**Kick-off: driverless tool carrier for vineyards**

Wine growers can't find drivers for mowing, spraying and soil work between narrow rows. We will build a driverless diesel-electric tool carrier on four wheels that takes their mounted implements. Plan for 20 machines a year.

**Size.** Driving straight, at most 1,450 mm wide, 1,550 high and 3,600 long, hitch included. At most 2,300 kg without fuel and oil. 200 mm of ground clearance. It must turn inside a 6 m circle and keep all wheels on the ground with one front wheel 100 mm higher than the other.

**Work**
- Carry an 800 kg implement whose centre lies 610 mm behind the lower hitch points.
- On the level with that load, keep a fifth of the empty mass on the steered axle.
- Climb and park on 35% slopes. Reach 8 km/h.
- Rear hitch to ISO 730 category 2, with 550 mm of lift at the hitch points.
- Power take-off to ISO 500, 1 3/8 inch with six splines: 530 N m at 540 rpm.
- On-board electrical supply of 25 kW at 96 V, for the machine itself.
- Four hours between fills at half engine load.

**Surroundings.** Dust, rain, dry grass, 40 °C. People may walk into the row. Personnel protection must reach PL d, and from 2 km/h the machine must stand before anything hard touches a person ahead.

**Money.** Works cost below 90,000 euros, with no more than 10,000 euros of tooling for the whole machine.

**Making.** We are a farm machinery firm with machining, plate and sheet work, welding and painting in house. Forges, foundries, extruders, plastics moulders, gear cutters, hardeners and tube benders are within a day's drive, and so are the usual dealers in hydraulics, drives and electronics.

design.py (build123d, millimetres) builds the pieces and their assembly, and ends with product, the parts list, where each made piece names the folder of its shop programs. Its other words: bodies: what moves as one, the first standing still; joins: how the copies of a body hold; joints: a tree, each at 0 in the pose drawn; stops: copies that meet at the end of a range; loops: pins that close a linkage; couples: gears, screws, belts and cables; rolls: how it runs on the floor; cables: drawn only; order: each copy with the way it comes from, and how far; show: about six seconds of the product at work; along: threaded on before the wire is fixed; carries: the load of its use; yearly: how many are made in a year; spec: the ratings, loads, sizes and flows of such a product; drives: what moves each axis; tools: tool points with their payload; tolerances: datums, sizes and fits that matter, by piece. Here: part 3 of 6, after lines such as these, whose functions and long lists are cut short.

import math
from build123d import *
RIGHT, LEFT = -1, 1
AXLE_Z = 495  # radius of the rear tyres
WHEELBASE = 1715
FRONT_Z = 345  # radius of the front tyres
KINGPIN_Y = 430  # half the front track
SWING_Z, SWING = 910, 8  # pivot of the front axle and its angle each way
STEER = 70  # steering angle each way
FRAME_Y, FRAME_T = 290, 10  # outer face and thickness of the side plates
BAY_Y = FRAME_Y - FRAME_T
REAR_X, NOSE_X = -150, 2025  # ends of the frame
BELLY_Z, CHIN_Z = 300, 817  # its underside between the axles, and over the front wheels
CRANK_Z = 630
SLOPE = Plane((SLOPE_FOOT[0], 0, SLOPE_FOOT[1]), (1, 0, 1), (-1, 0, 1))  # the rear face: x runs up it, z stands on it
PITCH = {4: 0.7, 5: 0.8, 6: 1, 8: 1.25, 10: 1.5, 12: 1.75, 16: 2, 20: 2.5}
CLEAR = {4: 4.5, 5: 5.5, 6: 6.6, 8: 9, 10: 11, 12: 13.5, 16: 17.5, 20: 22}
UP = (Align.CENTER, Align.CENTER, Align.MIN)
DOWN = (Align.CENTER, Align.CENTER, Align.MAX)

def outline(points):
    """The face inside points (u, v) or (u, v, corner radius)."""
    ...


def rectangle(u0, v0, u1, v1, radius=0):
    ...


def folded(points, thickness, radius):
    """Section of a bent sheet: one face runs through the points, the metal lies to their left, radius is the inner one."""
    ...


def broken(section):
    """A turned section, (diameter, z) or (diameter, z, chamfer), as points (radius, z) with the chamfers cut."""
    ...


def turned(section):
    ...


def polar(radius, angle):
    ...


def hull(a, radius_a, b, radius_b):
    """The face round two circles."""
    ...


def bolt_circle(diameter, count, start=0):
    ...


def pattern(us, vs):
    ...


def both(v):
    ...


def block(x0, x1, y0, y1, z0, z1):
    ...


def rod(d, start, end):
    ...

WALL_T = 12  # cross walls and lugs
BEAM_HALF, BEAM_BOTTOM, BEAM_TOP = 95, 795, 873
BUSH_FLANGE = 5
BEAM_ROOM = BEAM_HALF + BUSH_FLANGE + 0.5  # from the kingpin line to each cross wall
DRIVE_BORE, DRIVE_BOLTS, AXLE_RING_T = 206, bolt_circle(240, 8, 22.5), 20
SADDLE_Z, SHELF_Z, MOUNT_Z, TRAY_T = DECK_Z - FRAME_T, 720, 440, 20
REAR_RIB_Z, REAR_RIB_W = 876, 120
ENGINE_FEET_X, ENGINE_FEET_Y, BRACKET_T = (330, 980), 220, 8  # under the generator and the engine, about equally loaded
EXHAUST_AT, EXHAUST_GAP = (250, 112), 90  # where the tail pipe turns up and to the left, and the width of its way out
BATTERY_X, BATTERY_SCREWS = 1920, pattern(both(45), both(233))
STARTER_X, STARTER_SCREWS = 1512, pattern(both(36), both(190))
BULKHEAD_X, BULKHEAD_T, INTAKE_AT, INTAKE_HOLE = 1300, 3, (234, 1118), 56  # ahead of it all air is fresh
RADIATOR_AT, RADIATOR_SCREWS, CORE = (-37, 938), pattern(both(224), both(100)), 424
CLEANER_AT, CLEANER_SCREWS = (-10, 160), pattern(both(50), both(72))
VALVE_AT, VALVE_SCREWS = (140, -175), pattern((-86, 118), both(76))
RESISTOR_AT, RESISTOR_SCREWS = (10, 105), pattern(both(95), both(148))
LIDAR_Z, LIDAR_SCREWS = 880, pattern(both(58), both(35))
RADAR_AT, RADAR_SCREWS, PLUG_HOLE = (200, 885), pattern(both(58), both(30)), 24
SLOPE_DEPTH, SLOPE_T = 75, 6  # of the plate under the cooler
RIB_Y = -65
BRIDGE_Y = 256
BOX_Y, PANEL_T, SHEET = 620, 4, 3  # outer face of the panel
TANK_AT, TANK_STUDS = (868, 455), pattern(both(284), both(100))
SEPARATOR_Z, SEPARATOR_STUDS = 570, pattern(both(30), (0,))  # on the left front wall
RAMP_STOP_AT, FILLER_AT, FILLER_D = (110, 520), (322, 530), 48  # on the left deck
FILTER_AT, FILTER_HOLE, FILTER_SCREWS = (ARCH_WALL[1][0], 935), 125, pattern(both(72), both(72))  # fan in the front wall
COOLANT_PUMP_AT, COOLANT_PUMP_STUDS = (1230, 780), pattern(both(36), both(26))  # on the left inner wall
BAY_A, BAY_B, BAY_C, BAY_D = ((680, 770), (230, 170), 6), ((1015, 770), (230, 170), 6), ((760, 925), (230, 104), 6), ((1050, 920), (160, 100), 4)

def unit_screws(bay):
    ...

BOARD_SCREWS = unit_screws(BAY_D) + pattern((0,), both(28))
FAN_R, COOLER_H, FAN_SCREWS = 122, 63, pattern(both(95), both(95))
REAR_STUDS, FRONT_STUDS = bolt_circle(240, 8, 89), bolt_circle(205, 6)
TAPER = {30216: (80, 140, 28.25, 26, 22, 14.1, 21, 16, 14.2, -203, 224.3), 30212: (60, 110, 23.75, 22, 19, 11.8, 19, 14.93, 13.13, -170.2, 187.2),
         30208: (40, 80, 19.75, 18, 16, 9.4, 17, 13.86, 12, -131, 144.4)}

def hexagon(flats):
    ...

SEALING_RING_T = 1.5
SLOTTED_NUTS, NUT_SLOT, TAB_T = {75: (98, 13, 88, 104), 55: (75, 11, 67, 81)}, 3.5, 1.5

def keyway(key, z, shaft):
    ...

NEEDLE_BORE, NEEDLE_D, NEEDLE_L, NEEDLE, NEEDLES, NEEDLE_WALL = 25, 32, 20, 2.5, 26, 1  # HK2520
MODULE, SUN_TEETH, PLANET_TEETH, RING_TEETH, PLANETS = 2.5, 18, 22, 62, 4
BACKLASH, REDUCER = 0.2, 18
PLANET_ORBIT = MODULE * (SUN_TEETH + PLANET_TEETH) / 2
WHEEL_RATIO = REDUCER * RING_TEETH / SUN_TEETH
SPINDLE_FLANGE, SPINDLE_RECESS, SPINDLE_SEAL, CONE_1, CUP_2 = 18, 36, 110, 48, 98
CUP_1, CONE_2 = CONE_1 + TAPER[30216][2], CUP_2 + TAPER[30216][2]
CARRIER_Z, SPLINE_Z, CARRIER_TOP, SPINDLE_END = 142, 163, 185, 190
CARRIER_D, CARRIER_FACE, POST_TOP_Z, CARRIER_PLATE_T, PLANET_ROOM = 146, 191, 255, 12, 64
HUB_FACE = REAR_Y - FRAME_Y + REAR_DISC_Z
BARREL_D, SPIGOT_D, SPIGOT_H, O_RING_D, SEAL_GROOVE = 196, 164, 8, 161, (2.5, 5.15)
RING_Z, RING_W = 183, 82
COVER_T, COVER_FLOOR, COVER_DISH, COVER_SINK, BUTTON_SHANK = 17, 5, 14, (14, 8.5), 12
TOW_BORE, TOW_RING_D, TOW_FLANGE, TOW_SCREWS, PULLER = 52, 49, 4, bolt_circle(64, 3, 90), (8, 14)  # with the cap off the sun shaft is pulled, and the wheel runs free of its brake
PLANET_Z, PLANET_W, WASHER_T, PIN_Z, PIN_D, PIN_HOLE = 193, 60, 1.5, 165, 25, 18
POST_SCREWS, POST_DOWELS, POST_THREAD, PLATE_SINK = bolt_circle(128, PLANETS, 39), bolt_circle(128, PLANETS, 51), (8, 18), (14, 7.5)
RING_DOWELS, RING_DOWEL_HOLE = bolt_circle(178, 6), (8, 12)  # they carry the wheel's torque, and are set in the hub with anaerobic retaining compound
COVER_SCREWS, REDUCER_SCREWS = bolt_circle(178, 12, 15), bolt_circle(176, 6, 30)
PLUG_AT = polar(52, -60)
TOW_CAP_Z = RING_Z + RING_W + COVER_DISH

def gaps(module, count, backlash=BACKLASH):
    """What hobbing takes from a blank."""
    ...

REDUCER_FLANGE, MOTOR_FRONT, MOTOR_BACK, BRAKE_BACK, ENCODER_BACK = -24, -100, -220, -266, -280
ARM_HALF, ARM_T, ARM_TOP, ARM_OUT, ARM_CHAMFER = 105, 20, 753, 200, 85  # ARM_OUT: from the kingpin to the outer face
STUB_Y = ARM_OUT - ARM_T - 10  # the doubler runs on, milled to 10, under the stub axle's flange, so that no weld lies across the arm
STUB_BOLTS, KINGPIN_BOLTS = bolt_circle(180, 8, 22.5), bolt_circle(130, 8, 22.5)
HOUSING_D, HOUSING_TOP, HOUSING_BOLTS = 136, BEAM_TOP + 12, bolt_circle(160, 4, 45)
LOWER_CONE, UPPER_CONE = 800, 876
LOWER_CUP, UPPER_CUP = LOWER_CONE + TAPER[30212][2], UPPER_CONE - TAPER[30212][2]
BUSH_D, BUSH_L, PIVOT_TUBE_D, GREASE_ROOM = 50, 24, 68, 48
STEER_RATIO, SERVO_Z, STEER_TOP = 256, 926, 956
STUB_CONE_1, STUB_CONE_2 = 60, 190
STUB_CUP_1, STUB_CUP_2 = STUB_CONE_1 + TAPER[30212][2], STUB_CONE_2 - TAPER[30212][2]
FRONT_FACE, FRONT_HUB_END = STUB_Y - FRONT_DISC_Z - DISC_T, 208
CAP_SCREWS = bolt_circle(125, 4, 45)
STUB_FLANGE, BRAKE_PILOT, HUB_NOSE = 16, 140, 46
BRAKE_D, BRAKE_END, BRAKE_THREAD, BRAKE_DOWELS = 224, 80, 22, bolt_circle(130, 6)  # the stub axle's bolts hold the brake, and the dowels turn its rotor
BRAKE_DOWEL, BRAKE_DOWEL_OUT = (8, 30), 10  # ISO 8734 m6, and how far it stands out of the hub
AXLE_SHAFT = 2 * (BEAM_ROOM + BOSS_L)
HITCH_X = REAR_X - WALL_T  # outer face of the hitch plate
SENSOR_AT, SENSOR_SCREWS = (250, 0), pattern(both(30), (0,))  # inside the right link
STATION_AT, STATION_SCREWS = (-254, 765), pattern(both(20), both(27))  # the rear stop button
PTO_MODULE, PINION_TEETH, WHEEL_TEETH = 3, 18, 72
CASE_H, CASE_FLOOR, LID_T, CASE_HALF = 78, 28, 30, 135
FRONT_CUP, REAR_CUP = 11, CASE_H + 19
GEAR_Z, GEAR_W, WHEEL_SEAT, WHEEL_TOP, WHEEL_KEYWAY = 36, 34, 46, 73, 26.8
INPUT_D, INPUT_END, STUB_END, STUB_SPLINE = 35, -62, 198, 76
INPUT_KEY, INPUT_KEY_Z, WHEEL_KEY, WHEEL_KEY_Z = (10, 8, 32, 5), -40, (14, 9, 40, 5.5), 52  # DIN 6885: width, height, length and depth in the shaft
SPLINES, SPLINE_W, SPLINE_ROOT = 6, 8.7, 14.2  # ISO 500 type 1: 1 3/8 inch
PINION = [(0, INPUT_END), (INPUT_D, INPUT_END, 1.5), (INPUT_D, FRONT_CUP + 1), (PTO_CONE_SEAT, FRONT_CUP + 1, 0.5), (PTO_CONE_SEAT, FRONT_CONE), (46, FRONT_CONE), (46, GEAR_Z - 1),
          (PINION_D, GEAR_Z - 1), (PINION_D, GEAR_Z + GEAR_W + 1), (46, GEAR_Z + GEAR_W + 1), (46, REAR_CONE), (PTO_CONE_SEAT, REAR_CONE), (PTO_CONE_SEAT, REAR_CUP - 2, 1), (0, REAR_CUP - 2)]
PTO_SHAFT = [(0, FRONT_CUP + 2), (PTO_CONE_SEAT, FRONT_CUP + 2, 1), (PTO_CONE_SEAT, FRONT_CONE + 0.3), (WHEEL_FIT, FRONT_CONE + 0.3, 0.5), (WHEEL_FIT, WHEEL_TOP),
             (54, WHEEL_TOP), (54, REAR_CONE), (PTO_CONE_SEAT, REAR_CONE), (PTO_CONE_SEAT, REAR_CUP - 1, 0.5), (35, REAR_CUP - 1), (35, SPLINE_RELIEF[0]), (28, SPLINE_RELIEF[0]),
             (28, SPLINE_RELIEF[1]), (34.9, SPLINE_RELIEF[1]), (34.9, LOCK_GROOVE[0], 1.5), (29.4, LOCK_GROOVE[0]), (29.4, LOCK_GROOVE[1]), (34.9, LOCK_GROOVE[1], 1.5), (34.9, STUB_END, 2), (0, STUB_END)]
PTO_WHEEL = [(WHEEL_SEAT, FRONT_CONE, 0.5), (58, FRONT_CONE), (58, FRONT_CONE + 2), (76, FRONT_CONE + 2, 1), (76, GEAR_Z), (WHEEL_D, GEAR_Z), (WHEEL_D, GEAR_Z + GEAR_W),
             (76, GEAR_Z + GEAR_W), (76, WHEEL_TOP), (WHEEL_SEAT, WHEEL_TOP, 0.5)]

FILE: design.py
def make_pto_pinion():
    with BuildPart() as pinion:
        revolve(turned(PINION), Axis.Z)
        extrude(Plane.XY.offset(GEAR_Z - 1) * gaps(PTO_MODULE, PINION_TEETH), GEAR_W + 2, dir=(0, 0, 1), mode=Mode.SUBTRACT)
        add(keyway(INPUT_KEY, INPUT_KEY_Z, INPUT_D), mode=Mode.SUBTRACT)
    return pinion.part


def make_pto_wheel():
    with BuildPart() as wheel:
        revolve(turned(PTO_WHEEL), Axis.Z)
        extrude(Plane.XY.offset(GEAR_Z) * gaps(PTO_MODULE, WHEEL_TEETH), GEAR_W, dir=(0, 0, 1), mode=Mode.SUBTRACT)
        add(block(0, WHEEL_KEYWAY, *both(WHEEL_KEY[0] / 2), 0, CASE_H), mode=Mode.SUBTRACT)  # keyway
    return wheel.part


def make_pto_shaft():
    gap = outline([(r, way * (r - SPLINE_W) * math.tan(math.pi / SPLINES)) for r, way in ((SPLINE_ROOT, -1), (20, -1), (20, 1), (SPLINE_ROOT, 1))])
    with BuildPart() as shaft:
        revolve(turned(PTO_SHAFT), Axis.Z)
        for k in range(SPLINES):
            extrude(Pos(0, 0, STUB_END) * Rot(0, 0, 360 * k / SPLINES) * gap, -STUB_SPLINE, mode=Mode.SUBTRACT)
        add(keyway(WHEEL_KEY, WHEEL_KEY_Z, WHEEL_SEAT), mode=Mode.SUBTRACT)
    return shaft.part


# ---------------------------------------------------------------- engine, generator and clutch, about the crankshaft
BELL_X, GENERATOR_X, CLUTCH_X, CLUTCH_END = 450, 290, 220, 160
SHAFT_FLOAT = 12  # each way, on the drive shaft's sliding spline
SET_SCREW, SET_SCREW_X, YOKE_D = (8, 12), HITCH_X - INPUT_KEY_Z, 62  # it holds the other end on the pinion
BELL_SCREWS, BELL_PILOT = bolt_circle(381, 12, 15), 362  # SAE 4 flywheel housing
CLUTCH_SCREWS = bolt_circle(190, 4, 45)
PUMP_AT, PUMP_BOLTS, PUMP_PILOT = (1040, -150, 105), pattern(both(53), (0,)), 82.55  # SAE A pad
PUMP_L, PUMP_PORT_Z, SUCTION_END, PRESSURE_END = 115, 85, (-45, -133, 85), (0, 115, 40)  # its elbows
BUFFER_H, BUFFER_PLATE, BUFFER_STUD, FOOT_T = 50, 3, 37, 15
OUTLET = (372, EXHAUST_AT[1], 360)  # flange of the particle filter
OUTLET_BOLTS = pattern((0,), both(42))

PIPE_D, PIPE_WALL, PIPE_BEND, PIPE_SETBACK, PIPE_RISE, PIPE_L = 45, 2.5, 70, 2, 45, 232  # short and stiff; its mouth lies under the hood's edge, out of the rain
TAIL_WAY = Vector(0, *polar(1, PIPE_RISE))
TAIL_CORNER = Vector(*EXHAUST_AT, CRANK_Z + OUTLET[2])
INTAKE_PIPE = (Vector(845, 172, 215), Vector(923, 194, 269))
HOT_STUB, COLD_STUB, HEATER_STUBS = (1022, 120, 400), (1075, 110, 78), pattern((610, 670), (30,))
GENERATOR_IN, GENERATOR_OUT = (GENERATOR_X - 24, 125, -45), (400, -100, 170)  # of its coolant


def along_x(section):
    return outline([(x, r) for r, x in broken(section)])


def feet(x, flank):
    """A pair of ribbed feet on a housing whose side lies at flank."""
    foot = MOUNT_Z + BUFFER_H - CRANK_Z
    with BuildPart() as pair:
        for side in (RIGHT, LEFT):
            add(block(x - 40, x + 40, *sorted((side * flank, side * (ENGINE_FEET_Y + 35))), foot, foot + FOOT_T))
            extrude(Plane.YZ.offset(x) * outline([(side * y, foot + FOOT_T + z) for y, z in ((flank + 15, 0), (ENGINE_FEET_Y - 20, 0), (flank + 15, 90))]), 8, both=True)
            add(rod(CLEAR[12], (x, side * ENGINE_FEET_Y, foot), (x, side * ENGINE_FEET_Y, foot + FOOT_T)), mode=Mode.SUBTRACT)
    return pair.part


def make_engine():
    with BuildPart() as engine:
        add(block(520, 1040, -130, 130, -130, 250))  # block
        fillet(engine.edges().filter_by(Axis.X), 30)
        for piece in (block(560, 1000, -140, 140, -230, -120), block(575, 1010, -105, 105, 240, 350), block(595, 990, -80, 80, 340, 410), block(1000, 1040, -215, 150, 20, 185)):
            add(piece.fillet(14, piece.edges().filter_by(Axis.X)))  # sump, head, rocker cover, gear case
        revolve(along_x([(BELL_PILOT, BELL_X), (404, BELL_X), (404, 500), (300, 530), (0, 530), (0, 500), (340, 500), (340, BELL_X + 8), (BELL_PILOT, BELL_X + 8)]), Axis.X)  # flywheel housing
        add([rod(60, (610, -130, 300), (980, -130, 300)), rod(56, (610, 128, 290), (980, 128, 290))])  # manifolds
        add([rod(120, (700, 172, 215), (790, 172, 215)), rod(70, (790, 172, 215), (850, 172, 215))])  # turbocharger
        add([rod(90, (515, -160, -40), (720, -160, -40)), rod(85, (830, -165, -20), (830, -165, 110))])  # starter, oil filter
        add([rod(190, (485, -120, OUTLET[2]), (485, 200, OUTLET[2])), rod(50, (485, 165, 290), (640, 165, 290)), block(500, 590, -60, 60, 240, 330)])  # particle filter
        add([rod(50, (OUTLET[0] + 5, *OUTLET[1:]), (420, *OUTLET[1:])), block(OUTLET[0], OUTLET[0] + 14, OUTLET[1] - 32, OUTLET[1] + 32, OUTLET[2] - 56, OUTLET[2] + 56)])
        add([block(1000, 1045, 60, 145, 290, 345), rod(38, (*HOT_STUB[:2], 340), HOT_STUB), rod(38, (1035, *COLD_STUB[1:]), COLD_STUB)])  # thermostat and coolant stubs
        add([rod(50, *INTAKE_PIPE), *[rod(25, (x, 125, z), (x, 150, z)) for x, z in HEATER_STUBS]])
        add(feet(ENGINE_FEET_X[1], 110))
        add(rod(70.2, (490, 0, 0), (1050, 0, 0)), mode=Mode.SUBTRACT)
        add(rod(PUMP_PILOT, PUMP_AT, Vector(PUMP_AT) - (8, 0, 0)), mode=Mode.SUBTRACT)
        add([rod(10, (BELL_X, y, z), (BELL_X + 24, y, z)) for y, z in BELL_SCREWS], mode=Mode.SUBTRACT)
        add([rod(10, (PUMP_AT[0], PUMP_AT[1] + y, PUMP_AT[2] + z), (PUMP_AT[0] - 24, PUMP_AT[1] + y, PUMP_AT[2] + z)) for y, z in PUMP_BOLTS], mode=Mode.SUBTRACT)
        add([rod(8, (OUTLET[0], OUTLET[1] + y, OUTLET[2] + z), (OUTLET[0] + 14, OUTLET[1] + y, OUTLET[2] + z)) for y, z in OUTLET_BOLTS], mode=Mode.SUBTRACT)
    return engine.part


def make_crankshaft():
    with BuildPart() as crank:
        revolve(along_x([(0, 460), (330, 460, 2), (330, 499.5), (70, 499.5), (70, 1040.5), (76, 1040.5), (76, 1048), (150, 1048), (150, 1072), (0, 1072)]), Axis.X)
        extrude(Plane.YZ.offset(460) * hexagon(36.05), 34, mode=Mode.SUBTRACT)  # splined coupling
    return crank.part


def make_generator_stator():
    with BuildPart() as stator:
        revolve(along_x([(45.2, GENERATOR_X), (340, GENERATOR_X, 8), (340, BELL_X - 14), (404, BELL_X - 14, 1), (404, BELL_X), (BELL_PILOT - 0.1, BELL_X), (BELL_PILOT - 0.1, BELL_X + 5, 1),
                         (45.2, BELL_X + 5), (45.2, 430), (222, 430), (222, 312), (45.2, 312)]), Axis.X)
        add(block(308, 412, -36, 36, 160, 215))  # terminal box
        add(feet(ENGINE_FEET_X[0], 90))
        add([rod(24, (GENERATOR_X, y, z), (BELL_X - 15, y, z)) for y, z in BELL_SCREWS if z < -100], mode=Mode.SUBTRACT)  # for the driver
        add([rod(16, (GENERATOR_X, *GENERATOR_IN[1:]), GENERATOR_IN), rod(16, (*GENERATOR_OUT[:2], 120), GENERATOR_OUT)])
        add([rod(CLEAR[10], (BELL_X - 15, y, z), (BELL_X, y, z)) for y, z in BELL_SCREWS], mode=Mode.SUBTRACT)
        add([rod(8, (GENERATOR_X, y, z), (GENERATOR_X + 18, y, z)) for y, z in CLUTCH_SCREWS], mode=Mode.SUBTRACT)
    return stator.part


def make_generator_rotor():
    with BuildPart() as rotor:
        revolve(along_x([(0, 280), (45, 280), (45, 312.5), (220, 312.5), (220, 429.5), (45, 429.5), (45, 460), (0, 460)]), Axis.X)
        extrude(Plane.YZ.offset(250) * hexagon(36), 242)
    return rotor.part


def make_clutch_housing():
    with BuildPart() as housing:
        revolve(along_x([(35.2, CLUTCH_X), (160, CLUTCH_X, 6), (160, GENERATOR_X - 10), (214, GENERATOR_X - 10), (214, GENERATOR_X), (46, GENERATOR_X), (46, 280.3), (141, 280.3),
                         (141, CLUTCH_X + 12), (35.2, CLUTCH_X + 12)]), Axis.X)
        add(block(232, 268, -20, 20, 76, 110))  # its solenoid valve
        add([rod(CLEAR[8], (GENERATOR_X - 11, y, z), (GENERATOR_X, y, z)) for y, z in CLUTCH_SCREWS], mode=Mode.SUBTRACT)
    return housing.part


def make_clutch_drum():
    with BuildPart() as drum:
        revolve(along_x([(0, 210), (35, 210), (35, CLUTCH_X + 12.3), (140, CLUTCH_X + 12.3), (140, 280), (0, 280)]), Axis.X)
        extrude(Plane.YZ.offset(CLUTCH_END) * hexagon(30), 52)  # spline
        extrude(Plane.YZ.offset(248) * hexagon(36.05), 33, mode=Mode.SUBTRACT)
    return drum.part


def make_drive_shaft():
    rear, front = HITCH_X - FRONT_CUP + 23, 210 - SHAFT_FLOAT
    with BuildPart() as shaft:
        revolve(along_x([(35, rear), (YOKE_D, rear, 2), (YOKE_D, -92), (68, -92), (68, -62), (44, -56), (44, 100), (68, 106), (68, 136), (YOKE_D, 136), (YOKE_D, front, 2), (0, front),
                         (0, HITCH_X - INPUT_END), (35, HITCH_X - INPUT_END)]), Axis.X)
        add(block(rear, HITCH_X - INPUT_END, -5.02, 5.02, -20.8, 0), mode=Mode.SUBTRACT)  # keyway
        add(rod(SET_SCREW[0], (SET_SCREW_X, 0, 0), (SET_SCREW_X, YOKE_D, 0)), mode=Mode.SUBTRACT)
        extrude(Plane.YZ.offset(CLUTCH_END - SHAFT_FLOAT) * hexagon(30.05), 60, mode=Mode.SUBTRACT)
    return shaft.part


def make_buffer_plate():
    with BuildPart() as plate:
        revolve(turned([(0, -BUFFER_STUD), (12, -BUFFER_STUD, 1.44), (12, 0), (74.4, 0), (74.4, BUFFER_PLATE), (0, BUFFER_PLATE)]), Axis.Z)
    return plate.part


def make_buffer_top():
    return mirror(make_buffer_plate(), Plane.XY.offset(BUFFER_H / 2))


def make_buffer_rubber():
    with BuildPart() as rubber:
        with Locations((0, 0, BUFFER_H / 2)):
            Cylinder(75 / 2, BUFFER_H - 2 * BUFFER_PLATE)
    return rubber.part


def make_gear_pump():
    with BuildPart() as pump:
        with BuildSketch():
            SlotOverall(134, 60)
        extrude(amount=12)
        revolve(turned([(0, -6), (PUMP_PILOT - 0.05, -6, 1), (PUMP_PILOT - 0.05, 0), (88, 0), (88, 12), (0, 12)]), Axis.Z)
        extrude(rectangle(-38, -45, 38, 45, 18), PUMP_L)
        with Locations(*PUMP_BOLTS):
            Hole(CLEAR[10] / 2)
        for d, (x, y, z) in ((34, SUCTION_END), (26, PRESSURE_END)):
            add([rod(d + 2, (0, 0, PUMP_PORT_Z), (0, y + math.copysign(d / 2 + 1, y), PUMP_PORT_Z)), rod(d, (0, y, PUMP_PORT_Z), (x, y, z))])
    return pump.part


def along_exhaust(outside, inside, start, end):
    first = (OUTLET[0] - start, TAIL_CORNER.Y, TAIL_CORNER.Z)
    with BuildPart() as pipe:
        with BuildLine() as way:
            FilletPolyline(first, TAIL_CORNER, TAIL_CORNER + TAIL_WAY * end, radius=PIPE_BEND)
        with BuildSketch(Plane(first, z_dir=(1, 0, 0))):
            Circle(outside / 2)
            Circle(inside / 2, mode=Mode.SUBTRACT)
        sweep(path=way.line)
    return pipe.part


def make_exhaust_pipe():
    return along_exhaust(PIPE_D, PIPE_D - 2 * PIPE_WALL, PIPE_SETBACK, PIPE_L)


def make_exhaust_wrap():  # wound tight
    return along_exhaust(PIPE_D + 12, PIPE_D - 1, 25, PIPE_L - 40)


def make_exhaust_flange():
    with BuildPart() as flange:
        with BuildSketch():
            SlotOverall(114, 68, rotation=90)
        extrude(amount=8)
        Hole(PIPE_D / 2 + 0.1)
        with Locations(*OUTLET_BOLTS):
            Hole(CLEAR[8] / 2)
    return flange.part


# The radiator, seen from the engine: x points to the right, y up, and z back from the bulkhead
RADIATOR_T, RADIATOR_SIZE, STUB_L = 64, (470, 500), 20
ENGINE_STUBS, UNIT_STUBS = [(-185, 231), (-175, -231)], pattern((-185,), (170, -140))  # inlet at the top, outlet at the bottom
BIG_FAN_R, BIG_FAN_H, BIG_FAN_SCREWS = 200, 72, pattern(both(190), both(190))


def make_radiator():
    top = RADIATOR_SIZE[1] / 2
    with BuildPart() as radiator:
        Box(*RADIATOR_SIZE, RADIATOR_T, align=UP)
        with GridLocations(16, 0, 22, 1):
            Box(6, CORE - 10, RADIATOR_T, align=UP, mode=Mode.SUBTRACT)  # air ways
        add([block(-90, 200, CORE / 2 + 4, top + 18, RADIATOR_T - 20, RADIATOR_T + 85), rod(46, (120, top, RADIATOR_T + 45), (120, top + 34, RADIATOR_T + 45))])  # header tank and its cap
        add([rod(32, (x, y, RADIATOR_T), (x, y, RADIATOR_T + STUB_L)) for x, y in ENGINE_STUBS])
        add([rod(16, (x, y, 0), (x, y, -STUB_L)) for x, y in UNIT_STUBS])
        add([rod(8, (x, y, 0), (x, y, 14)) for x, y in RADIATOR_SCREWS], mode=Mode.SUBTRACT)
        add([rod(6, (x, y, RADIATOR_T), (x, y, RADIATOR_T - 14)) for x, y in BIG_FAN_SCREWS], mode=Mode.SUBTRACT)
    return radiator.part


def make_radiator_shroud():
    with BuildPart() as shroud:
        extrude(rectangle(-CORE / 2, -CORE / 2, CORE / 2, CORE / 2, 12), 4)
        Cylinder(BIG_FAN_R + 4, 56, align=UP)
        Hole(BIG_FAN_R)
        with Locations((0, 0, 44)):
            Cylinder(75, BIG_FAN_H - 44, align=UP)  # motor
        with Locations((0, 0, 52)), PolarLocations((BIG_FAN_R + 72) / 2, 6):
            Box(BIG_FAN_R - 68, 10, 8)
        with Locations(*BIG_FAN_SCREWS):
            Hole(CLEAR[6] / 2)
    return shroud.part


def make_radiator_impeller():
    with BuildPart() as impeller:
        with Locations((0, 0, 5)):
            Cylinder(70, 38.5, align=UP)
        with PolarLocations(126, 7), Locations(Location((0, 0, 24), (25, 0, 0))):
            Box(132, 76, 3)
    return impeller.part


def make_coolant_pump():
    with BuildPart() as pump:
        extrude(rectangle(-45, -35, 45, 35, 6), 4)
        revolve(turned([(0, 0), (56, 0), (56, 60), (66, 60), (66, 84, 4), (16, 84), (16, 104), (0, 104)]), Axis.Z)
        add(rod(16, (0, 0, 72), (-50, 0, 72)))
        with Locations(*COOLANT_PUMP_STUDS):
            Hole(CLEAR[6] / 2, 5)
    return pump.part


RESISTOR_SIZE, RESISTOR_STUBS, RESISTOR_SOCKETS = (230, 270, 95), pattern((45, 105), (32,)), pattern((-48, -16), (65,))


def make_brake_resistor():
    front = RESISTOR_SIZE[0] / 2
    with BuildPart() as resistor:
        Box(*RESISTOR_SIZE, align=UP)
        fillet(resistor.edges().filter_by(Axis.Z), 10)
        Box(RESISTOR_SIZE[0], 2 * RESISTOR_SCREWS[-1][1] + 24, 4, align=UP)
        add([rod(26, (front, y, z), (front + 14, y, z)) for y, z in RESISTOR_STUBS + RESISTOR_SOCKETS])
        with Locations(*RESISTOR_SCREWS):
            Hole(CLEAR[6] / 2, 5)
    return resistor.part


def make_air_cleaner():
    with BuildPart() as cleaner:
        Box(130, 168, 4, align=UP)
        Box(120, 60, 30, align=UP)
        add([rod(112, (-120, 0, 68), (100, 0, 68)), rod(118, (80, 0, 68), (115, 0, 68)), rod(50, (-145, 0, 68), (-120, 0, 68))])
        with Locations(*CLEANER_SCREWS):
            Hole(CLEAR[8] / 2, 5)
    return cleaner.part


BATTERY_SIZE, BATTERY_TERMINALS, STARTER_TERMINALS = (130, 440, 225), -60, 110


def battery(length, width, height, screws, terminals):
    with BuildPart() as pack:
        Box(length, width, height, align=UP)
        fillet(pack.edges().filter_by(Axis.Z), 10)
        Box(length, 2 * screws[-1][1] + 24, 4, align=UP)
        with Locations(*screws):
            Hole(CLEAR[6] / 2, 5)
        with Locations((length / 2 - 30, terminals, height)):
            Box(40, 96, 26, align=UP)  # fused terminals
    return pack.part


def make_buffer_battery():
    return battery(*BATTERY_SIZE, BATTERY_SCREWS, BATTERY_TERMINALS)


def make_starter_battery():
    return battery(120, 330, 135, STARTER_SCREWS, STARTER_TERMINALS)


VALVE_PITCH, VALVE_H, VALVE_L, INLET_W = 46, 78, 264, 34
VALVE_X = [VALVE_PITCH * (k + 0.5) - VALVE_L / 2 for k in range(5)] + [(VALVE_L - INLET_W) / 2]  # lift valve, four spool valves and the inlet


def make_valve_block():
    with BuildPart() as valves:
        Box(VALVE_L, 172, 6, align=UP)
        with Locations(*pattern(VALVE_X[:-1], (0,))):
            Box(VALVE_PITCH - 1, 130, VALVE_H, align=UP)
            with Locations((0, 0, 40)):
                Cylinder(15, 176, rotation=(90, 0, 0))  # solenoids
        with Locations((VALVE_X[-1], 0)):
            Box(INLET_W, 130, VALVE_H, align=UP)
        with Locations(*VALVE_SCREWS):
            Hole(CLEAR[6] / 2, 7)
    return valves.part


TANK_L, TANK_W, TANK_H, TANK_T, NECKS = 536, 276, 212, 2, pattern(both(110), (75,))
NECK_RELIEF, NECK_H = (4, 10), 24
FILLER_NECK = [(46, -TANK_T), (55.6, -TANK_T), (55.6, 0), (68, 0), (68, NECK_RELIEF[0], 0.5), (56, NECK_RELIEF[0]), (56, NECK_RELIEF[1]), (60, NECK_RELIEF[1], 1),
               (60, NECK_H, 1.5), (46, NECK_H, 0.5)]  # M60 x 2
DRAIN_H, DRAIN_SEAT = 12, 24
DRAIN_BOSS = [(0, -DRAIN_H), (30, -DRAIN_H, 1), (30, 0), (DRAIN_SEAT - 0.4, 0), (DRAIN_SEAT - 0.4, TANK_T), (0, TANK_T)]


def make_tank_shell():
    top = TANK_H - TANK_T
    with BuildPart() as shell:
        extrude(Plane.YZ * folded([(-TANK_W / 2, top), (-TANK_W / 2, 0), (TANK_W / 2, 0), (TANK_W / 2, top)], TANK_T, 2), TANK_L / 2, both=True)
        extrude(Plane.XZ * outline([(TANK_T - TANK_L / 2, 0), (TANK_L / 2 - TANK_T, 0), (TANK_L / 2 - TANK_T, top, 2), (TANK_T - TANK_L / 2, top, 2)]), TANK_W, both=True, mode=Mode.INTERSECT)
        Hole(DRAIN_SEAT / 2, TANK_T + 1)
    return shell.part


def make_drain_boss():
    with BuildPart() as boss:
        revolve(turned(DRAIN_BOSS), Axis.Z)
        Hole(16 / 2)  # M16 x 1.5
    return boss.part


def make_tank_top():
    end = TANK_L / 2 - TANK_T
    with BuildPart() as top:
        extrude(Plane.XZ * folded([(-end - 32, 0), (-end, 0), (-end, TANK_H - TANK_T), (end, TANK_H - TANK_T), (end, 0), (end + 32, 0)], TANK_T, 2), TANK_W / 2, both=True)
        with Locations(*TANK_STUDS):
            Hole(CLEAR[6] / 2, 3)
        with Locations(*[(x, y, TANK_H) for x, y in NECKS]):
            Hole(28, 3)
    return top.part


def make_filler_neck():
    with BuildPart() as neck:
        revolve(turned(FILLER_NECK), Axis.Z)
    return neck.part


CAP_TOP, HEAD_PORT = 36, (60, 56)  # how far out and how high a head's hoses start
CAP = [(0, NECK_H), (60, NECK_H), (60, 12), (76, 12), (76, CAP_TOP, 3), (0, CAP_TOP)]
FUEL_PORTS, SPOUT_H, SENDER = both(12), 80, (-12, 0, 78)
SEPARATOR_PORT = (50, -32, 38)  # on each side


def make_oil_cap():
    with BuildPart() as cap:
        revolve(turned(CAP), Axis.Z)
        add(rod(4, (0, 0, NECK_H), (0, 0, -100)))  # dipstick
    return cap.part


def make_oil_head():
    reach, height = HEAD_PORT
    with BuildPart() as head:
        revolve(turned(CAP), Axis.Z)
        revolve(turned([(0, CAP_TOP), (68, CAP_TOP), (68, 80), (76, 80), (76, 190, 8), (0, 190)]), Axis.Z)  # with the return filter's can
        add([rod(32, (0, 0, height), (reach, 0, height)), rod(20, (0, 0, height), (-reach, 0, height))])
        add([rod(25, (9, 0, NECK_H), (9, 0, 20 - TANK_H)), rod(16, (-13, 0, NECK_H), (-13, 0, -120))])  # suction and return pipes
    return head.part


def make_fuel_head():
    reach, height = HEAD_PORT
    with BuildPart() as head:
        revolve(turned(CAP), Axis.Z)
        add(rod(48, (0, 0, CAP_TOP), (0, 0, height + 10)))
        for y, end in zip(FUEL_PORTS, (15 - TANK_H, -120)):
            add([rod(10, (0, y, height), (reach, y, height)), rod(8, (0, y, NECK_H), (0, y, end))])  # suction and return
        add([rod(12, (*SENDER[:2], NECK_H), (*SENDER[:2], 6 - TANK_H)), rod(14, (*SENDER[:2], height), SENDER)])  # level probe and its socket
    return head.part


def make_water_separator():
    reach, level, out = SEPARATOR_PORT
    with BuildPart() as separator:
        extrude(rectangle(-40, level - 14, 40, 10, 6), 4)
        add([block(-24, 24, level - 14, level + 14, 0, out + 24), rod(10, (-reach, level, out), SEPARATOR_PORT)])  # head and its hose stubs
        add([rod(d, (0, level - 14, out), (0, level - length, out)) for d, length in ((66, 105), (56, 140), (14, 155))])  # can, bowl and tap
        with Locations(*SEPARATOR_STUDS):
            Hole(CLEAR[6] / 2, 5)
    return separator.part


def make_fuel_spout():
    with BuildPart() as spout:
        revolve(turned(CAP), Axis.Z)
        add(rod(38, (0, 0, CAP_TOP), (0, 0, SPOUT_H)))
        Hole(16, SPOUT_H)
    return spout.part


def make_deck_filler():
    with BuildPart() as filler:
        revolve(turned([(0, -12), (32, -12), (32, -SPOUT_H), (38, -SPOUT_H, 1), (38, -25), (FILLER_D, -25, 1), (FILLER_D, 0), (76, 0), (76, 3, 2), (52, 3), (52, 5, 1), (0, 5)]), Axis.Z)
        add(block(-16, 16, -2, 2, 1, 5), mode=Mode.SUBTRACT)  # slot in its cap
    return filler.part


# ---------------------------------------------------------------- electrics, behind the upper covers
UNIT_DEPTH, SOCKET_H, SOCKET_GAP, STANDOFF_H, BOARD_T = 70, 14, 32, 10, 1.6
# Each unit's place, the columns and rows of its sockets, and its fins; every power core has a socket of its own
UNITS = {"Inverter": (BAY_A, 5, 2, 0), "Rectifier": (BAY_B, 5, 2, 0), "Navigation computer": (BAY_B, 5, 1, 12),
         "Contactor box": (BAY_C, 6, 3, 0), "Safety controller": (BAY_C, 6, 3, 0), "Converter": (BAY_D, 4, 2, 0)}
COLD_PLATES, COOLANT_STUB = ("Inverter", "Rectifier"), 64  # the units that are cooled by liquid, and from their middle to each hose
# The controller board's plugs
TERMINALS = {"supply": (-52, 40), "safety": (-26, 40), "yellow": (0, 40), "blue": (16, 40), "black": (32, 40), "computer": (54, 40),
             "drives": (-54, -40), "engine": (-30, -40), "sensor": (-6, -40), "valves": (22, -40), "clutch": (50, -40)}


def make_electric_unit(name):
    bay, columns, rows, fins = UNITS[name]
    length, width = bay[1]
    with BuildPart() as unit:
        extrude(rectangle(-length / 2, -width / 2, length / 2, width / 2, 6), 4)
        extrude(rectangle(18 - length / 2, -width / 2, length / 2 - 18, width / 2, 8), UNIT_DEPTH)
        with Locations(*unit_screws(bay)):
            Hole(CLEAR[bay[2]] / 2, 5)
        with Locations((0, 0, UNIT_DEPTH)):
            with GridLocations(SOCKET_GAP, SOCKET_GAP, columns, rows):
                Cylinder(13, SOCKET_H, align=UP)
            if name in COLD_PLATES:
                with Locations(*pattern((0,), both(COOLANT_STUB))):
                    Cylinder(8, SOCKET_H, align=UP)
            if fins:
                with GridLocations(12, width - 50, fins, 2):
                    Box(6, 50, 24, align=DOWN, mode=Mode.SUBTRACT)
    return unit.part


def make_controller_board():
    length, width = BAY_D[1]
    with BuildPart() as board:
        Box(length, width, BOARD_T, align=UP)
        with Locations(*BOARD_SCREWS):
            Hole(4.3 / 2)
        with Locations(TERMINALS["supply"]), Locations(*pattern(both(6.17), (3.17,))):
            Hole(3 / 2)  # for the pegs of the Mega-Fit header
    return board.part


def make_standoff():
    flats, pitch = 7, PITCH[4]
    with BuildPart() as standoff:
        Cylinder(0.59 * flats, STANDOFF_H, align=UP)
        chamfer(standoff.edges().filter_by(GeomType.CIRCLE), 0.08 * flats)
        extrude(Rot(0, 0, 30) * hexagon(flats), STANDOFF_H, mode=Mode.INTERSECT)
        with Locations((0, 0, STANDOFF_H)):
            Cylinder(2, 8, align=DOWN, mode=Mode.SUBTRACT)
        Cylinder(2 - 0.65 * pitch, 1.5 * pitch, align=DOWN)  # undercut
        add(rod(4, (0, 0, -1.5 * pitch), (0, 0, -8)))
        chamfer(standoff.edges().group_by(Axis.Z)[0], 0.6 * pitch)
    return standoff.part


def make_grommet(hole, panel):
    lip = min(2.5, hole / 10)
    bore, flange = hole - 2 * lip, hole + 1.5 * lip
    with BuildPart() as grommet:
        revolve(turned([(bore, -lip, 0.5), (flange, -lip, lip / 2), (flange, 0), (hole, 0), (hole, panel), (flange, panel), (flange, panel + lip, lip / 2), (bore, panel + lip, 0.5)]), Axis.Z)
    return grommet.part


FILTER_FLANGE, FILTER_DEPTH = 5, 70


def make_filter_fan():
    with BuildPart() as fan:
        extrude(rectangle(-80, -80, 80, 80, 8), FILTER_FLANGE)
        extrude(rectangle(-64, -64, 64, 64, 6), 20)
        extrude(rectangle(-62, -62, 62, 62, 6), -FILTER_DEPTH)
        with Locations((0, 0, 20)), GridLocations(0, 14, 1, 8):
            Box(110, 8, 20, mode=Mode.SUBTRACT)  # louvres over the mat
        with Locations((0, 0, -FILTER_DEPTH)):
            add(Solid.revolve(turned([(50, 0), (114, 0), (114, 30), (50, 30)]), 360, Axis.Z), mode=Mode.SUBTRACT)
        with Locations(*FILTER_SCREWS):
            Hole(CLEAR[4] / 2)
    return fan.part


LUG_T, LUG_END = 2, (27, 0, 4.5)


def make_earth_lug():
    with BuildPart() as lug:
        extrude(hull((0, 0), 7, (12, 0), 4.5), LUG_T)
        add(rod(9, (12, 0, LUG_END[2]), LUG_END))
        Hole(8.4 / 2)
    return lug.part


def make_push_button():
    with BuildPart() as button:
        revolve(turned([(0, -36), (20, -36), (20, -16), (22, -16), (22, 0), (29, 0), (29, 7, 2), (23, 7), (23, 10, 1.5), (0, 10)]), Axis.Z)
    return button.part


def make_warning_horn():
    with BuildPart() as horn:
        revolve(turned([(0, -24), (20, -24), (20, -16), (22, -16), (22, 0), (48, 0), (48, 14), (44, 14), (44, 44, 8), (0, 44)]), Axis.Z)
    return horn.part


ISOLATOR_DEEP = 50


def make_isolator():
    with BuildPart() as switch:
        revolve(turned([(0, -ISOLATOR_DEEP), (64, -ISOLATOR_DEEP, 3), (64, -PANEL_T, 1), (22, -PANEL_T), (22, 12, 1), (12, 12), (12, -PANEL_T), (0, -PANEL_T)]), Axis.Z)
    return switch.part


def make_isolator_key():
    with BuildPart() as key:
        revolve(turned([(0, -PANEL_T), (11.8, -PANEL_T, 1), (11.8, 13), (0, 13)]), Axis.Z)
        extrude(Plane.XZ * rectangle(-12, 12.5, 38, 28, 4), 6, both=True)
    return key.part


# Emergency stop button
STOP_D, STOP_COLLAR, STOP_COLLAR_H, STOP_HEAD, STOP_HEAD_H, STOP_RISE = 22, 29.5, 11, 40, 19, 39
STOP_PANEL, STOP_NUT, STOP_NUT_H, STOP_NECK, STOP_DEEP, STOP_BLOCK = 2, 29, 6, 13, 47, (10, 38)


def make_stop_body():
    with BuildPart() as body:
        Cylinder(STOP_COLLAR / 2, STOP_COLLAR_H, align=UP)
        fillet(body.edges().group_by(Axis.Z)[-1], 1.2)
        Cylinder(STOP_D / 2, STOP_NECK, align=DOWN)
        with Locations((0, 0, STOP_COLLAR_H)):
            Cylinder(0.41 * STOP_D + 0.15, 12, mode=Mode.SUBTRACT)  # the head's stem slides here
    return body.part


def make_stop_head():
    with BuildPart() as head:
        with Locations((0, 0, STOP_RISE)):
            Cylinder(STOP_HEAD / 2, STOP_HEAD_H, align=DOWN)
        fillet(head.edges().group_by(Axis.Z)[-1], 0.5 * STOP_HEAD_H)
        fillet(head.edges().group_by(Axis.Z)[0], 1.5)
        with Locations((0, 0, STOP_COLLAR_H - 0.8)):
            Cylinder(0.41 * STOP_D, STOP_RISE - STOP_COLLAR_H - 2, align=UP)
        with BuildSketch(Plane.XY.offset(STOP_RISE)):  # arrows that show the way to turn
            for angle in (0, 120, 240):
                SlotArc(CenterArc((0, 0), 0.19 * STOP_HEAD, angle, 60), 0.035 * STOP_HEAD)
                with Locations(Location((*polar(0.19 * STOP_HEAD, angle), 0), (0, 0, angle + 30))):
                    RegularPolygon(0.07 * STOP_HEAD, 3)
        extrude(amount=-0.7, mode=Mode.SUBTRACT)
    return head.part


def make_stop_nut():
    with BuildPart() as nut:
        with Locations((0, 0, -STOP_PANEL - STOP_NUT_H / 2)):
            Cylinder(STOP_NUT / 2, STOP_NUT_H)
            with PolarLocations(STOP_NUT / 2, 12):
                Cylinder(0.05 * STOP_NUT, STOP_NUT_H, mode=Mode.SUBTRACT)
            Cylinder(STOP_D / 2, STOP_NUT_H, mode=Mode.SUBTRACT)
    return nut.part


def make_stop_contacts():
    width, length = STOP_BLOCK
    with BuildPart() as contacts:
        with Locations((0, 0, -STOP_NECK)):
            Box(STOP_COLLAR, STOP_COLLAR, 6, align=DOWN)  # coupling on the body's end
        fillet(contacts.edges().filter_by(Axis.Z), 2)
        with Locations((0, 0, -STOP_DEEP)):
            with GridLocations(width, 0, 2, 1):
                Box(width - 0.3, length, STOP_DEEP - STOP_NECK - 6, align=UP)
            with GridLocations(width, length, 2, 2), Locations((0, 0, 8)):
                Box(4.5, 12, 4.5, mode=Mode.SUBTRACT)  # the wire goes in at the block's end
            with GridLocations(width, length - 10, 2, 2):
                Cylinder(3.25, 6, mode=Mode.SUBTRACT)
                with Locations((0, 0, 2.2)):
                    Cylinder(2.75, 2.4)  # terminal screw
                with Locations((0, 0, 1)):
                    Box(5.5, 1, 1.6, mode=Mode.SUBTRACT)
    return contacts.part


STATION, STATION_BASE, STATION_H, STATION_WALL, STATION_LEAD = 68, 27, 53, 2.5, (0, 54, 13.5)  # the same button in a box


def make_stop_station_base():
    with BuildPart() as base:
        extrude(rectangle(*[way * STATION / 2 for way in (-1, -1, 1, 1)], 5), STATION_BASE)
        offset(amount=-STATION_WALL, openings=base.faces().sort_by(Axis.Z)[-1])
        add(rod(20, (0, STATION / 2, STATION_LEAD[2]), STATION_LEAD))  # cable gland
        with Locations(*STATION_SCREWS):
            Hole(CLEAR[4] / 2, STATION_WALL + 1)
    return base.part


def make_stop_station_lid():
    with BuildPart() as lid:
        extrude(rectangle(*[way * STATION / 2 for way in (-1, -1, 1, 1)], 5), STATION_BASE - STATION_H)
        offset(amount=-STATION_WALL, openings=lid.faces().sort_by(Axis.Z)[0])
        add(make_stop_body())
    return lid.part


def make_lidar():
    with BuildPart() as lidar:
        Box(136, 90, 5, align=UP)
        add([block(-44, 44, -45, -35, 0, 70), rod(100, (0, -45, 60), (0, 32, 60))])
        with Locations(*LIDAR_SCREWS):
            Hole(CLEAR[6] / 2, 6)
    return lidar.part


def make_angle_sensor():
    with BuildPart() as sensor:
        extrude(rectangle(-38, -18, 38, 18, 6), 4)
        extrude(rectangle(-20, -18, 20, 18, 4), 20)
        with Locations(*SENSOR_SCREWS):
            Hole(CLEAR[6] / 2)
    return sensor.part


# ---------------------------------------------------------------- assembly
# Screws of M10 and over are class 10.9, and every screw without a lock nut is set with threadlocker
PLACES, BODIES, JOINS, JOINTS, COUPLES, DRIVES, LOOPS = {}, {"frame": []}, [], [], [], [], []
NAME = {RIGHT: "right", LEFT: "left"}
X, Y, Z = Vector(1, 0, 0), Vector(0, 1, 0), Vector(0, 0, 1)
FLIP = Rot(180, 0, 0)


def listed(vector):
    return [round(v, 5) + 0 for v in vector]


class Bench:
    """Steps of assembly, with places and directions given in a frame of their own."""

    def __init__(self, frame=Location(), body="frame"):
        self.frame, self.body, self.steps = frame, body, []

    def point(self, *at):
        return listed((self.frame * Pos(*at)).position)

    def way(self, direction):
        return listed((self.frame * Pos(direction)).position - self.frame.position)

    def copy(self, piece, place, body):
        PLACES.setdefault(piece, []).append(self.frame * place)
        name = f"{piece}-{len(PLACES[piece])}"
        BODIES.setdefault(body or self.body, []).append(name)
        return name

    def step(self, names, come, travel):
        if isinstance(come, list):
            self.steps.append({"put": names, "path": [self.way(move) for move in come]})
        else:
            self.steps.append({"put": names, "from": self.way(come), "travel": travel} if self.steps else {"put": names})

    def put(self, piece, *places, come=Z, travel=400, body=None, **joins):
        """Copies of one piece in one step; weld=, press= and so on name what each is joined to."""
        names = [self.copy(piece, place, body) for place in places or [Location()]]
        self.step(names, come, travel)
        JOINS.extend([name, other, how] for name in names for how, others in joins.items() for other in others)
        return list(names)

    def unit(self, parts, place=Location(), come=Z, travel=400):
        """The parts of one bought unit, {piece: body}, in one step."""
        names = [self.copy(piece, place, body) for piece, body in parts.items()]
        self.step(names, come, travel)
        return names

    def fasten(self, piece, face, spots=((0, 0),), travel=None, body=None, via=(), **joins):
        """Screws or nuts at spots of a face, driven against its z; via: their way on to the outside."""
        normal = (face * Pos(Z)).position - face.position
        travel = travel or 5 + (int(piece.rpartition("x")[2]) if "x" in piece.split()[-1] else 20)
        return self.put(piece, *[face * Pos(*spot) for spot in spots], come=[normal * travel, *via] if via else normal, travel=travel, body=body, **joins)

    def nutted(self, piece, place, *nuts, come=Z, travel=400, **joins):
        """A sheet with clinch nuts pressed in beforehand; nuts: (thread, the face that they stand on, spots)."""
        sheet = Bench(self.frame)
        names = sheet.put(piece, place, **joins)
        for d, face, spots in nuts:
            sheet.fasten(f"Clinch nut M{d}", face, spots, press=names)
        self.add(f"{names[0]} with nuts", sheet, come, travel)
        return names

    def bearing(self, size, place, come, cup, cone):
        """cup and cone: the body of each ring, and what it is pressed into or onto; a cone that slides on is clamped by its nut. The rings go in together"""
        names = self.unit({f"Bearing cup {size}": cup[0], f"Bearing cone {size}": cone[0]}, place, come, 200)
        JOINS.extend([name, seat[1], "press"] for name, seat in zip(names, (cup, cone)) if seat[1])
        return names

    def add(self, name, other, come=Z, travel=400):
        self.steps.append({"group": name, "steps": other.steps})
        names = [f"@{name}"]
        if len(self.steps) == 1:
            self.steps.append({"put": names})
        else:
            self.step(names, come, travel)

    def hinge(self, name, on, at=(0, 0, 0), axis=Z, **more):
        JOINTS.append({"name": name, "type": "hinge", "on": on, "moves": name, "at": self.point(*at), "axis": self.way(axis), **more})


def sideways(side, inner, thickness):
    """Place of a plate drawn in side view that lies between inner and inner + thickness from the middle."""
    return Location(Plane.XZ.offset(inner if side == RIGHT else -inner - thickness))


def facing(side, y, x=0, z=0):
    """A face at y from the middle, looking outward."""
    return Location(Plane((x, side * y, z), X, Y * side))


def seen(side, spots):
    """Spots in side view, on such a face."""
    return [(x, -side * z) for x, z in spots]


def under(x, z):
    """The underside of a plate."""
    return Pos(x, 0, z) * FLIP


def across(x):
    return Location(Plane.YZ.offset(x))


def weld_frame(job):
    belly = job.put("Belly plate", Pos(0, 0, BELLY_Z))
    sides = []
    for side in NAME:
        plate = Bench()
        sides += plate.put("Side plate", sideways(side, BAY_Y, FRAME_T))
        plate.put("Axle ring", sideways(side, BAY_Y - AXLE_RING_T, AXLE_RING_T) * Pos(0, AXLE_Z), come=-Y * side, weld=sides[-1:])
        plate.put("Engine bracket", *[Location(Plane((x, side * BAY_Y, MOUNT_Z), Y * side, X * side)) for x in ENGINE_FEET_X], come=-Y * side, weld=sides[-1:])
        job.add(f"{NAME[side]} side plate", plate, Y * side)
        JOINS.append([sides[-1], belly[0], "weld"])
    rear = job.put("Rear wall", across(REAR_X), come=-X, weld=sides + belly)
    walls = job.put("Cross wall", across(WHEELBASE - BEAM_ROOM - WALL_T), across(WHEELBASE + BEAM_ROOM), come=-Z, travel=600, weld=sides)
    apron = job.nutted("Apron", Location(Plane.XZ), (6, under(STARTER_X, CHIN_Z), STARTER_SCREWS), travel=1000, weld=sides + belly + walls[:1])
    for way, wall in zip(both(1), walls):
        job.put("Pivot boss", Location(Plane((WHEELBASE + way * BEAM_ROOM, 0, SWING_Z), Y, X * way)), come=[X * 40 * way, Z * 400], weld=[wall])
    saddle = job.put("Saddle", Pos(WHEELBASE, 0, SADDLE_Z), weld=sides + walls)
    job.put("Bridge rib", *[sideways(side, BRIDGE_Y, FRAME_T) for side in NAME], weld=saddle + walls[:1] + apron)
    sensors = [(6, across(NOSE_X - 4) * Pos(*spot) * FLIP, screws) for spot, screws in (((0, LIDAR_Z), LIDAR_SCREWS), (RADAR_AT, RADAR_SCREWS))]
    job.put("Bulkhead", across(BULKHEAD_X), travel=700, weld=sides + apron)
    tray = job.put("Battery tray", Pos(0, 0, CHIN_Z), come=X, weld=sides + walls[1:])
    job.nutted("Nose plate", across(NOSE_X), *sensors, come=X, weld=sides + tray)
    nuts = [(x + u, -y - v) for (x, y), screws in ((VALVE_AT, VALVE_SCREWS), (RESISTOR_AT, RESISTOR_SCREWS)) for u, v in screws]
    job.nutted("Rear shelf", Pos(0, 0, SHELF_Z), (6, under(0, SHELF_Z - 5), nuts), travel=600, weld=sides + rear)
    job.put("Rear rib", Pos(REAR_X + WALL_T, 0, REAR_RIB_Z), weld=sides + rear)
    slope = job.put("Slope plate", Location(SLOPE) * Pos(0, 0, -SLOPE_DEPTH - SLOPE_T), come=SLOPE.z_dir, weld=sides)
    job.put("Slope rib", Location(SLOPE) * Pos(0, RIB_Y + FRAME_T / 2) * Rot(90, 0, 0), come=SLOPE.z_dir, weld=slope)
    return sides


def fit_plugs(bench, z, spots, piece="Oil plug"):
    bench.fasten("Sealing ring", Pos(0, 0, z), spots)
    bench.fasten(piece, Pos(0, 0, z + SEALING_RING_T), spots)

def fit_rear_drive(job, side):
    frame, name = facing(side, FRAME_Y, 0, AXLE_Z), NAME[side]
    wheel, sun, rotor = f"rear wheel {name}", f"sun {name}", f"traction motor {name}"
    drive, core = Bench(frame), Bench(frame)
    spindle = core.put("Spindle")
    core.put("Flange seal", Pos(0, 0, 1 - FRAME_T), come=-Z)
    motor = core.unit({"Traction reducer": None, "Traction reducer output": sun, "Traction motor stator": None, "Traction motor rotor": rotor, "Traction brake": None, "Traction encoder": None}, come=-Z)
    core.fasten("Cap screw M10x40", Pos(0, 0, SPINDLE_FLANGE), REDUCER_SCREWS)
    job.add(f"{name} gearmotor", core, Y * side)
    drive.steps = job.steps
    drive.fasten("Bolt M16x45", Pos(0, 0, SPINDLE_FLANGE), DRIVE_BOLTS)

    hub = Bench(frame, wheel)
    shell = hub.put("Rear hub")
    hub.bearing(30216, Pos(0, 0, CUP_1) * FLIP, -Z, (wheel, shell[0]), ("frame", None))
    hub.put("Hub seal", Pos(0, 0, CONE_1 - 13), come=-Z, press=shell)
    hub.put("Spindle spacer", Pos(0, 0, CONE_1 + TAPER[30216][3]), body="frame")
    hub.bearing(30216, Pos(0, 0, CUP_2), Z, (wheel, shell[0]), ("frame", None))
    hub.put("Wheel stud", *[Pos(x, y, HUB_FACE) for x, y in REAR_STUDS], come=-Z, press=shell)
    hub.put("Hub ring seal", Pos(0, 0, RING_Z + 3.8))
    hub.put("Ring dowel", *[Pos(x, y, RING_Z - 10) for x, y in RING_DOWELS], press=shell)
    drive.add(f"{name} rear hub", hub)
    drive.put("Spindle washer", Pos(0, 0, CONE_2))
    drive.put("Spindle nut", Pos(0, 0, CONE_2 + TAB_T))

    cage = Bench(frame)
    carrier = cage.put("Carrier")
    orbits = [Rot(0, 0, 360 * k / PLANETS) * Pos(PLANET_ORBIT, 0) for k in range(PLANETS)]
    cage.put("Planet pin", *orbits, press=carrier)
    cage.put("Carrier dowel", *[Pos(x, y, POST_TOP_Z - 10) for x, y in POST_DOWELS], press=carrier)
    drive.add(f"{name} carrier", cage)
    drive.put("Carrier circlip", Pos(0, 0, CARRIER_TOP), snap=spindle)
    drive.put("Thrust washer", *[orbit * Pos(0, 0, CARRIER_FACE) for orbit in orbits])
    planets = []
    for k, orbit in enumerate(orbits):
        body = f"planet {name} {k + 1}"
        gear = Bench(frame * orbit, body)
        planets += gear.put("Planet", Pos(0, 0, PLANET_Z) * Rot(0, 0, 180 / PLANET_TEETH * (k % 2 == 0)))
        for row, come in ((1, Z), (0, -Z), (2, Z)):
            JOINS.append([gear.unit({"Needle bearing cup": body, "Needle bearing cage": "frame"}, Pos(0, 0, PLANET_Z + row * NEEDLE_L), come, 60)[0], planets[-1], "press"])
        drive.add(body, gear)
        gear.hinge(body, "frame", (0, 0, PLANET_Z + PLANET_W / 2), Z * side)
    drive.put("Thrust washer", *[orbit * Pos(0, 0, POST_TOP_Z - WASHER_T) for orbit in orbits])
    drive.put("Carrier plate", Pos(0, 0, POST_TOP_Z))
    drive.fasten("Cap screw M8x20", Pos(0, 0, POST_TOP_Z + CARRIER_PLATE_T - PLATE_SINK[1]), POST_SCREWS)
    ring = drive.put("Ring gear", Pos(0, 0, RING_Z), body=wheel)
    lid = Bench(frame * Pos(0, 0, RING_Z + RING_W), wheel)
    lid.put("Hub cover")
    lid.put("Hub ring seal", Pos(0, 0, -3.8), come=-Z)
    fit_plugs(lid, COVER_DISH, [PLUG_AT])
    drive.add(f"{name} hub cover", lid)
    drive.fasten("Cap screw M8x110", Pos(0, 0, RING_Z + RING_W + COVER_T - COVER_SINK[1]), COVER_SCREWS, body=wheel)
    shaft = drive.put("Sun shaft", body=sun)
    tow = Bench(frame * Pos(0, 0, TOW_CAP_Z), wheel)
    cap = tow.put("Tow cap")
    tow.put("Thrust button", Pos(0, 0, -SPIGOT_H), come=-Z, press=cap)
    tow.put("Tow cap seal", Pos(0, 0, -3.8), come=-Z)
    drive.add(f"{name} tow cap", tow)
    drive.fasten("Button screw M5x12", Pos(0, 0, TOW_CAP_Z + TOW_FLANGE), TOW_SCREWS, body=wheel)

    for body, z in ((wheel, CUP_2), (sun, 0), (rotor, MOTOR_FRONT)):
        drive.hinge(body, "frame", (0, 0, z), Z * side)
    COUPLES.extend({"follows": f"planet {name} {k + 1}", "drive": wheel, "ratio": RING_TEETH / PLANET_TEETH, "between": [planet, ring[0]]} for k, planet in enumerate(planets))
    COUPLES.append({"follows": sun, "drive": f"planet {name} 1", "ratio": -PLANET_TEETH / SUN_TEETH, "between": [shaft[0], planets[0]]})
    COUPLES.append({"follows": rotor, "drive": sun, "ratio": REDUCER, "between": [motor[3], motor[1]], "unit": True})
    DRIVES.append({"joint": wheel, "by": motor[2:4], "rated": round(60 * WHEEL_RATIO * 0.92), "peak": round(90 * WHEEL_RATIO * 0.92), "speed": round(3000 * 6 / WHEEL_RATIO), "brake": True})


def fit_wheel(job, end, side, centre, face, studs, way_out):
    body = f"{end.lower()} wheel {NAME[side]}"
    names = [job.copy(f"{end} rim", centre, body), job.copy(f"{end} tyre", Location(Plane(centre.position, X, -Y)), body)]
    job.step(names, way_out, 0)
    job.put("Wheel nut", *[centre * face * Pos(*spot) for spot in studs], come=way_out, body=body)
    return [body, names[1]]


STUB = Location(Plane((0, STUB_Y, FRONT_Z), X, -Y))


def knuckle(side):
    return Pos(WHEELBASE, side * KINGPIN_Y) * Rot(0, 0, 90 - 90 * side)


def build_knuckle(axle, side):
    frame, name = knuckle(side), NAME[side]
    steer, wheel, rotor = f"steer {name}", f"front wheel {name}", f"steering motor {name}"
    end, pivot = Bench(frame, "axle"), Bench(frame, "axle")
    housing = pivot.put("Kingpin housing")
    pivot.bearing(30212, Pos(0, 0, LOWER_CUP) * FLIP, -Z, ("axle", housing[0]), (steer, None))
    pivot.put("Kingpin seal", Pos(0, 0, LOWER_CONE - 12.5), come=-Z, press=housing)
    pivot.put("Kingpin spacer", Pos(0, 0, LOWER_CONE + TAPER[30212][3]), body=steer)
    pivot.bearing(30212, Pos(0, 0, UPPER_CUP), Z, ("axle", housing[0]), (steer, None))
    end.steps = axle.steps
    end.add(f"{name} kingpin housing", pivot)
    end.put("Kingpin", come=-Z, body=steer)
    end.put("Kingpin washer", Pos(0, 0, UPPER_CONE), body=steer)
    end.put("Kingpin nut", Pos(0, 0, UPPER_CONE + TAB_T), body=steer)
    servo = end.unit({"Steering reducer": None, "Steering reducer output": steer, "Steering motor stator": None, "Steering motor rotor": rotor, "Steering encoder": None})
    end.fasten("Cap screw M12x40", Pos(0, 0, HOUSING_TOP + 12), HOUSING_BOLTS)

    leg = Bench(frame, steer)
    arm = leg.put("Steering arm")
    leg.put("Arm doubler", come=-Y - Z, weld=arm)
    leg.put("Stub axle", STUB, come=-Y)
    leg.unit({"Front brake": steer, "Front brake rotor": wheel}, STUB, come=-Y)
    leg.fasten("Bolt M12x65", STUB * Pos(0, 0, STUB_Y - ARM_OUT) * FLIP, STUB_BOLTS)
    end.add(f"{name} arm", leg, -Z)
    end.fasten("Bolt M12x60", Pos(0, 0, ARM_TOP - 2 * ARM_T) * FLIP, KINGPIN_BOLTS, body=steer)

    hub, spindle = Bench(frame * STUB, wheel), Bench(frame * STUB, steer)
    shell = hub.put("Front hub")
    hub.bearing(30212, Pos(0, 0, STUB_CUP_1) * FLIP, -Z, (wheel, shell[0]), (steer, None))
    hub.put("Kingpin seal", Pos(0, 0, STUB_CONE_1 - 13), come=-Z, press=shell)
    hub.put("Stub spacer", Pos(0, 0, STUB_CONE_1 + TAPER[30212][3]), body=steer)
    hub.bearing(30212, Pos(0, 0, STUB_CUP_2), Z, (wheel, shell[0]), (steer, None))
    hub.put("Wheel stud", *[Pos(x, y, FRONT_FACE) for x, y in FRONT_STUDS], come=-Z, press=shell)
    hub.put("Brake dowel", *[Pos(x, y, HUB_NOSE - BRAKE_DOWEL_OUT) for x, y in BRAKE_DOWELS], come=-Z, press=shell)
    spindle.steps = axle.steps
    spindle.add(f"{name} front hub", hub, Z, 200)
    spindle.put("Kingpin washer", Pos(0, 0, STUB_CONE_2), travel=60)
    spindle.put("Kingpin nut", Pos(0, 0, STUB_CONE_2 + TAB_T), travel=60)
    spindle.put("Hub cap", Pos(0, 0, FRONT_HUB_END), travel=60, body=wheel)
    spindle.fasten("Cap screw M6x12", Pos(0, 0, FRONT_HUB_END + SHEET), CAP_SCREWS, body=wheel)

    end.hinge(steer, "axle", (0, 0, LOWER_CUP), range=list(both(STEER)))
    end.hinge(rotor, "axle", (0, -200, SERVO_Z), Y)
    spindle.hinge(wheel, steer, (0, 0, STUB_CUP_2), Z * -side)
    COUPLES.append({"follows": rotor, "drive": steer, "ratio": STEER_RATIO, "between": [servo[3], servo[1]], "unit": True})
    DRIVES.append({"joint": steer, "by": servo[2:4], "rated": round(2.4 * STEER_RATIO * 0.9), "peak": 1000, "speed": 45, "brake": True})


def fit_shaft(job, piece, place, length, come):
    """A pivot shaft, clamped between two caps."""
    # Shims under one cap take up the weldment's error in width
    job.put(piece, place, come=come, travel=length + 10)
    for end in (place * Pos(0, 0, length / 2), place * FLIP * Pos(0, 0, length / 2)):
        job.fasten("Shaft cap", end)
        job.fasten("Bolt M12x25", end * Pos(0, 0, 6))


def fit_front_axle(job):
    axle = Bench(body="axle")
    plates = axle.put("Beam plate", Pos(WHEELBASE, 0, BEAM_BOTTOM))
    webs = []
    for way in both(1):
        webs += axle.put("Beam web", across(WHEELBASE + way * (BEAM_HALF - WALL_T / 2) - WALL_T / 2), come=X * way, weld=plates)
    tube = axle.put("Pivot tube", across(WHEELBASE) * Pos(0, SWING_Z), come=X, weld=webs)
    plates += axle.put("Beam plate", Pos(WHEELBASE, 0, BEAM_TOP - WALL_T), come=Y, travel=1100, weld=webs)
    for way in both(1):
        axle.put("Pivot bush", Location(Plane((WHEELBASE + way * (BEAM_HALF + BUSH_FLANGE), 0, SWING_Z), Y, -X * way)), come=X * way, press=tube)
    axle.put("Grease nipple", Pos(WHEELBASE, 0, SWING_Z + PIVOT_TUBE_D / 2))
    job.hinge("axle", "frame", (WHEELBASE, 0, SWING_Z), X, range=list(both(SWING)), holds_by="load")  # it follows the ground
    for side in NAME:
        build_knuckle(axle, side)
    job.add("front axle", axle, -Z, 800)
    fit_shaft(job, "Axle shaft", across(WHEELBASE) * Pos(0, SWING_Z), AXLE_SHAFT, -X)
    return plates[1]


def fit_fan(job, name, face):
    normal = (face * Pos(Z)).position - face.position
    parts = job.unit({"Fan shroud": None, "Fan impeller": name}, face, normal)
    job.fasten("Cap screw M6x12", face * Pos(0, 0, 4), FAN_SCREWS, travel=80)
    Bench(job.frame * face).hinge(name, "frame", (0, 0, 30))
    DRIVES.append({"joint": name, "by": parts, "rated": 0.3, "peak": 0.6, "speed": 2800 * 6})


def fit_stop(job, face, panel, via=()):
    normal = (face * Pos(Z)).position - face.position
    job.unit({"Stop body": None, "Stop head": None}, face, normal)  # its head is drawn fixed
    job.put("Stop nut", face * Pos(0, 0, STOP_PANEL - panel), come=[normal * -30, *via])
    job.put("Stop contacts", face, come=[normal * -30, *via])


def fit_radar(job, face):
    job.put("Safety radar", face, come=(face * Pos(Z)).position - face.position, travel=100)
    job.fasten("Cap screw M6x12", face * Pos(0, 0, 4), RADAR_SCREWS, travel=60)
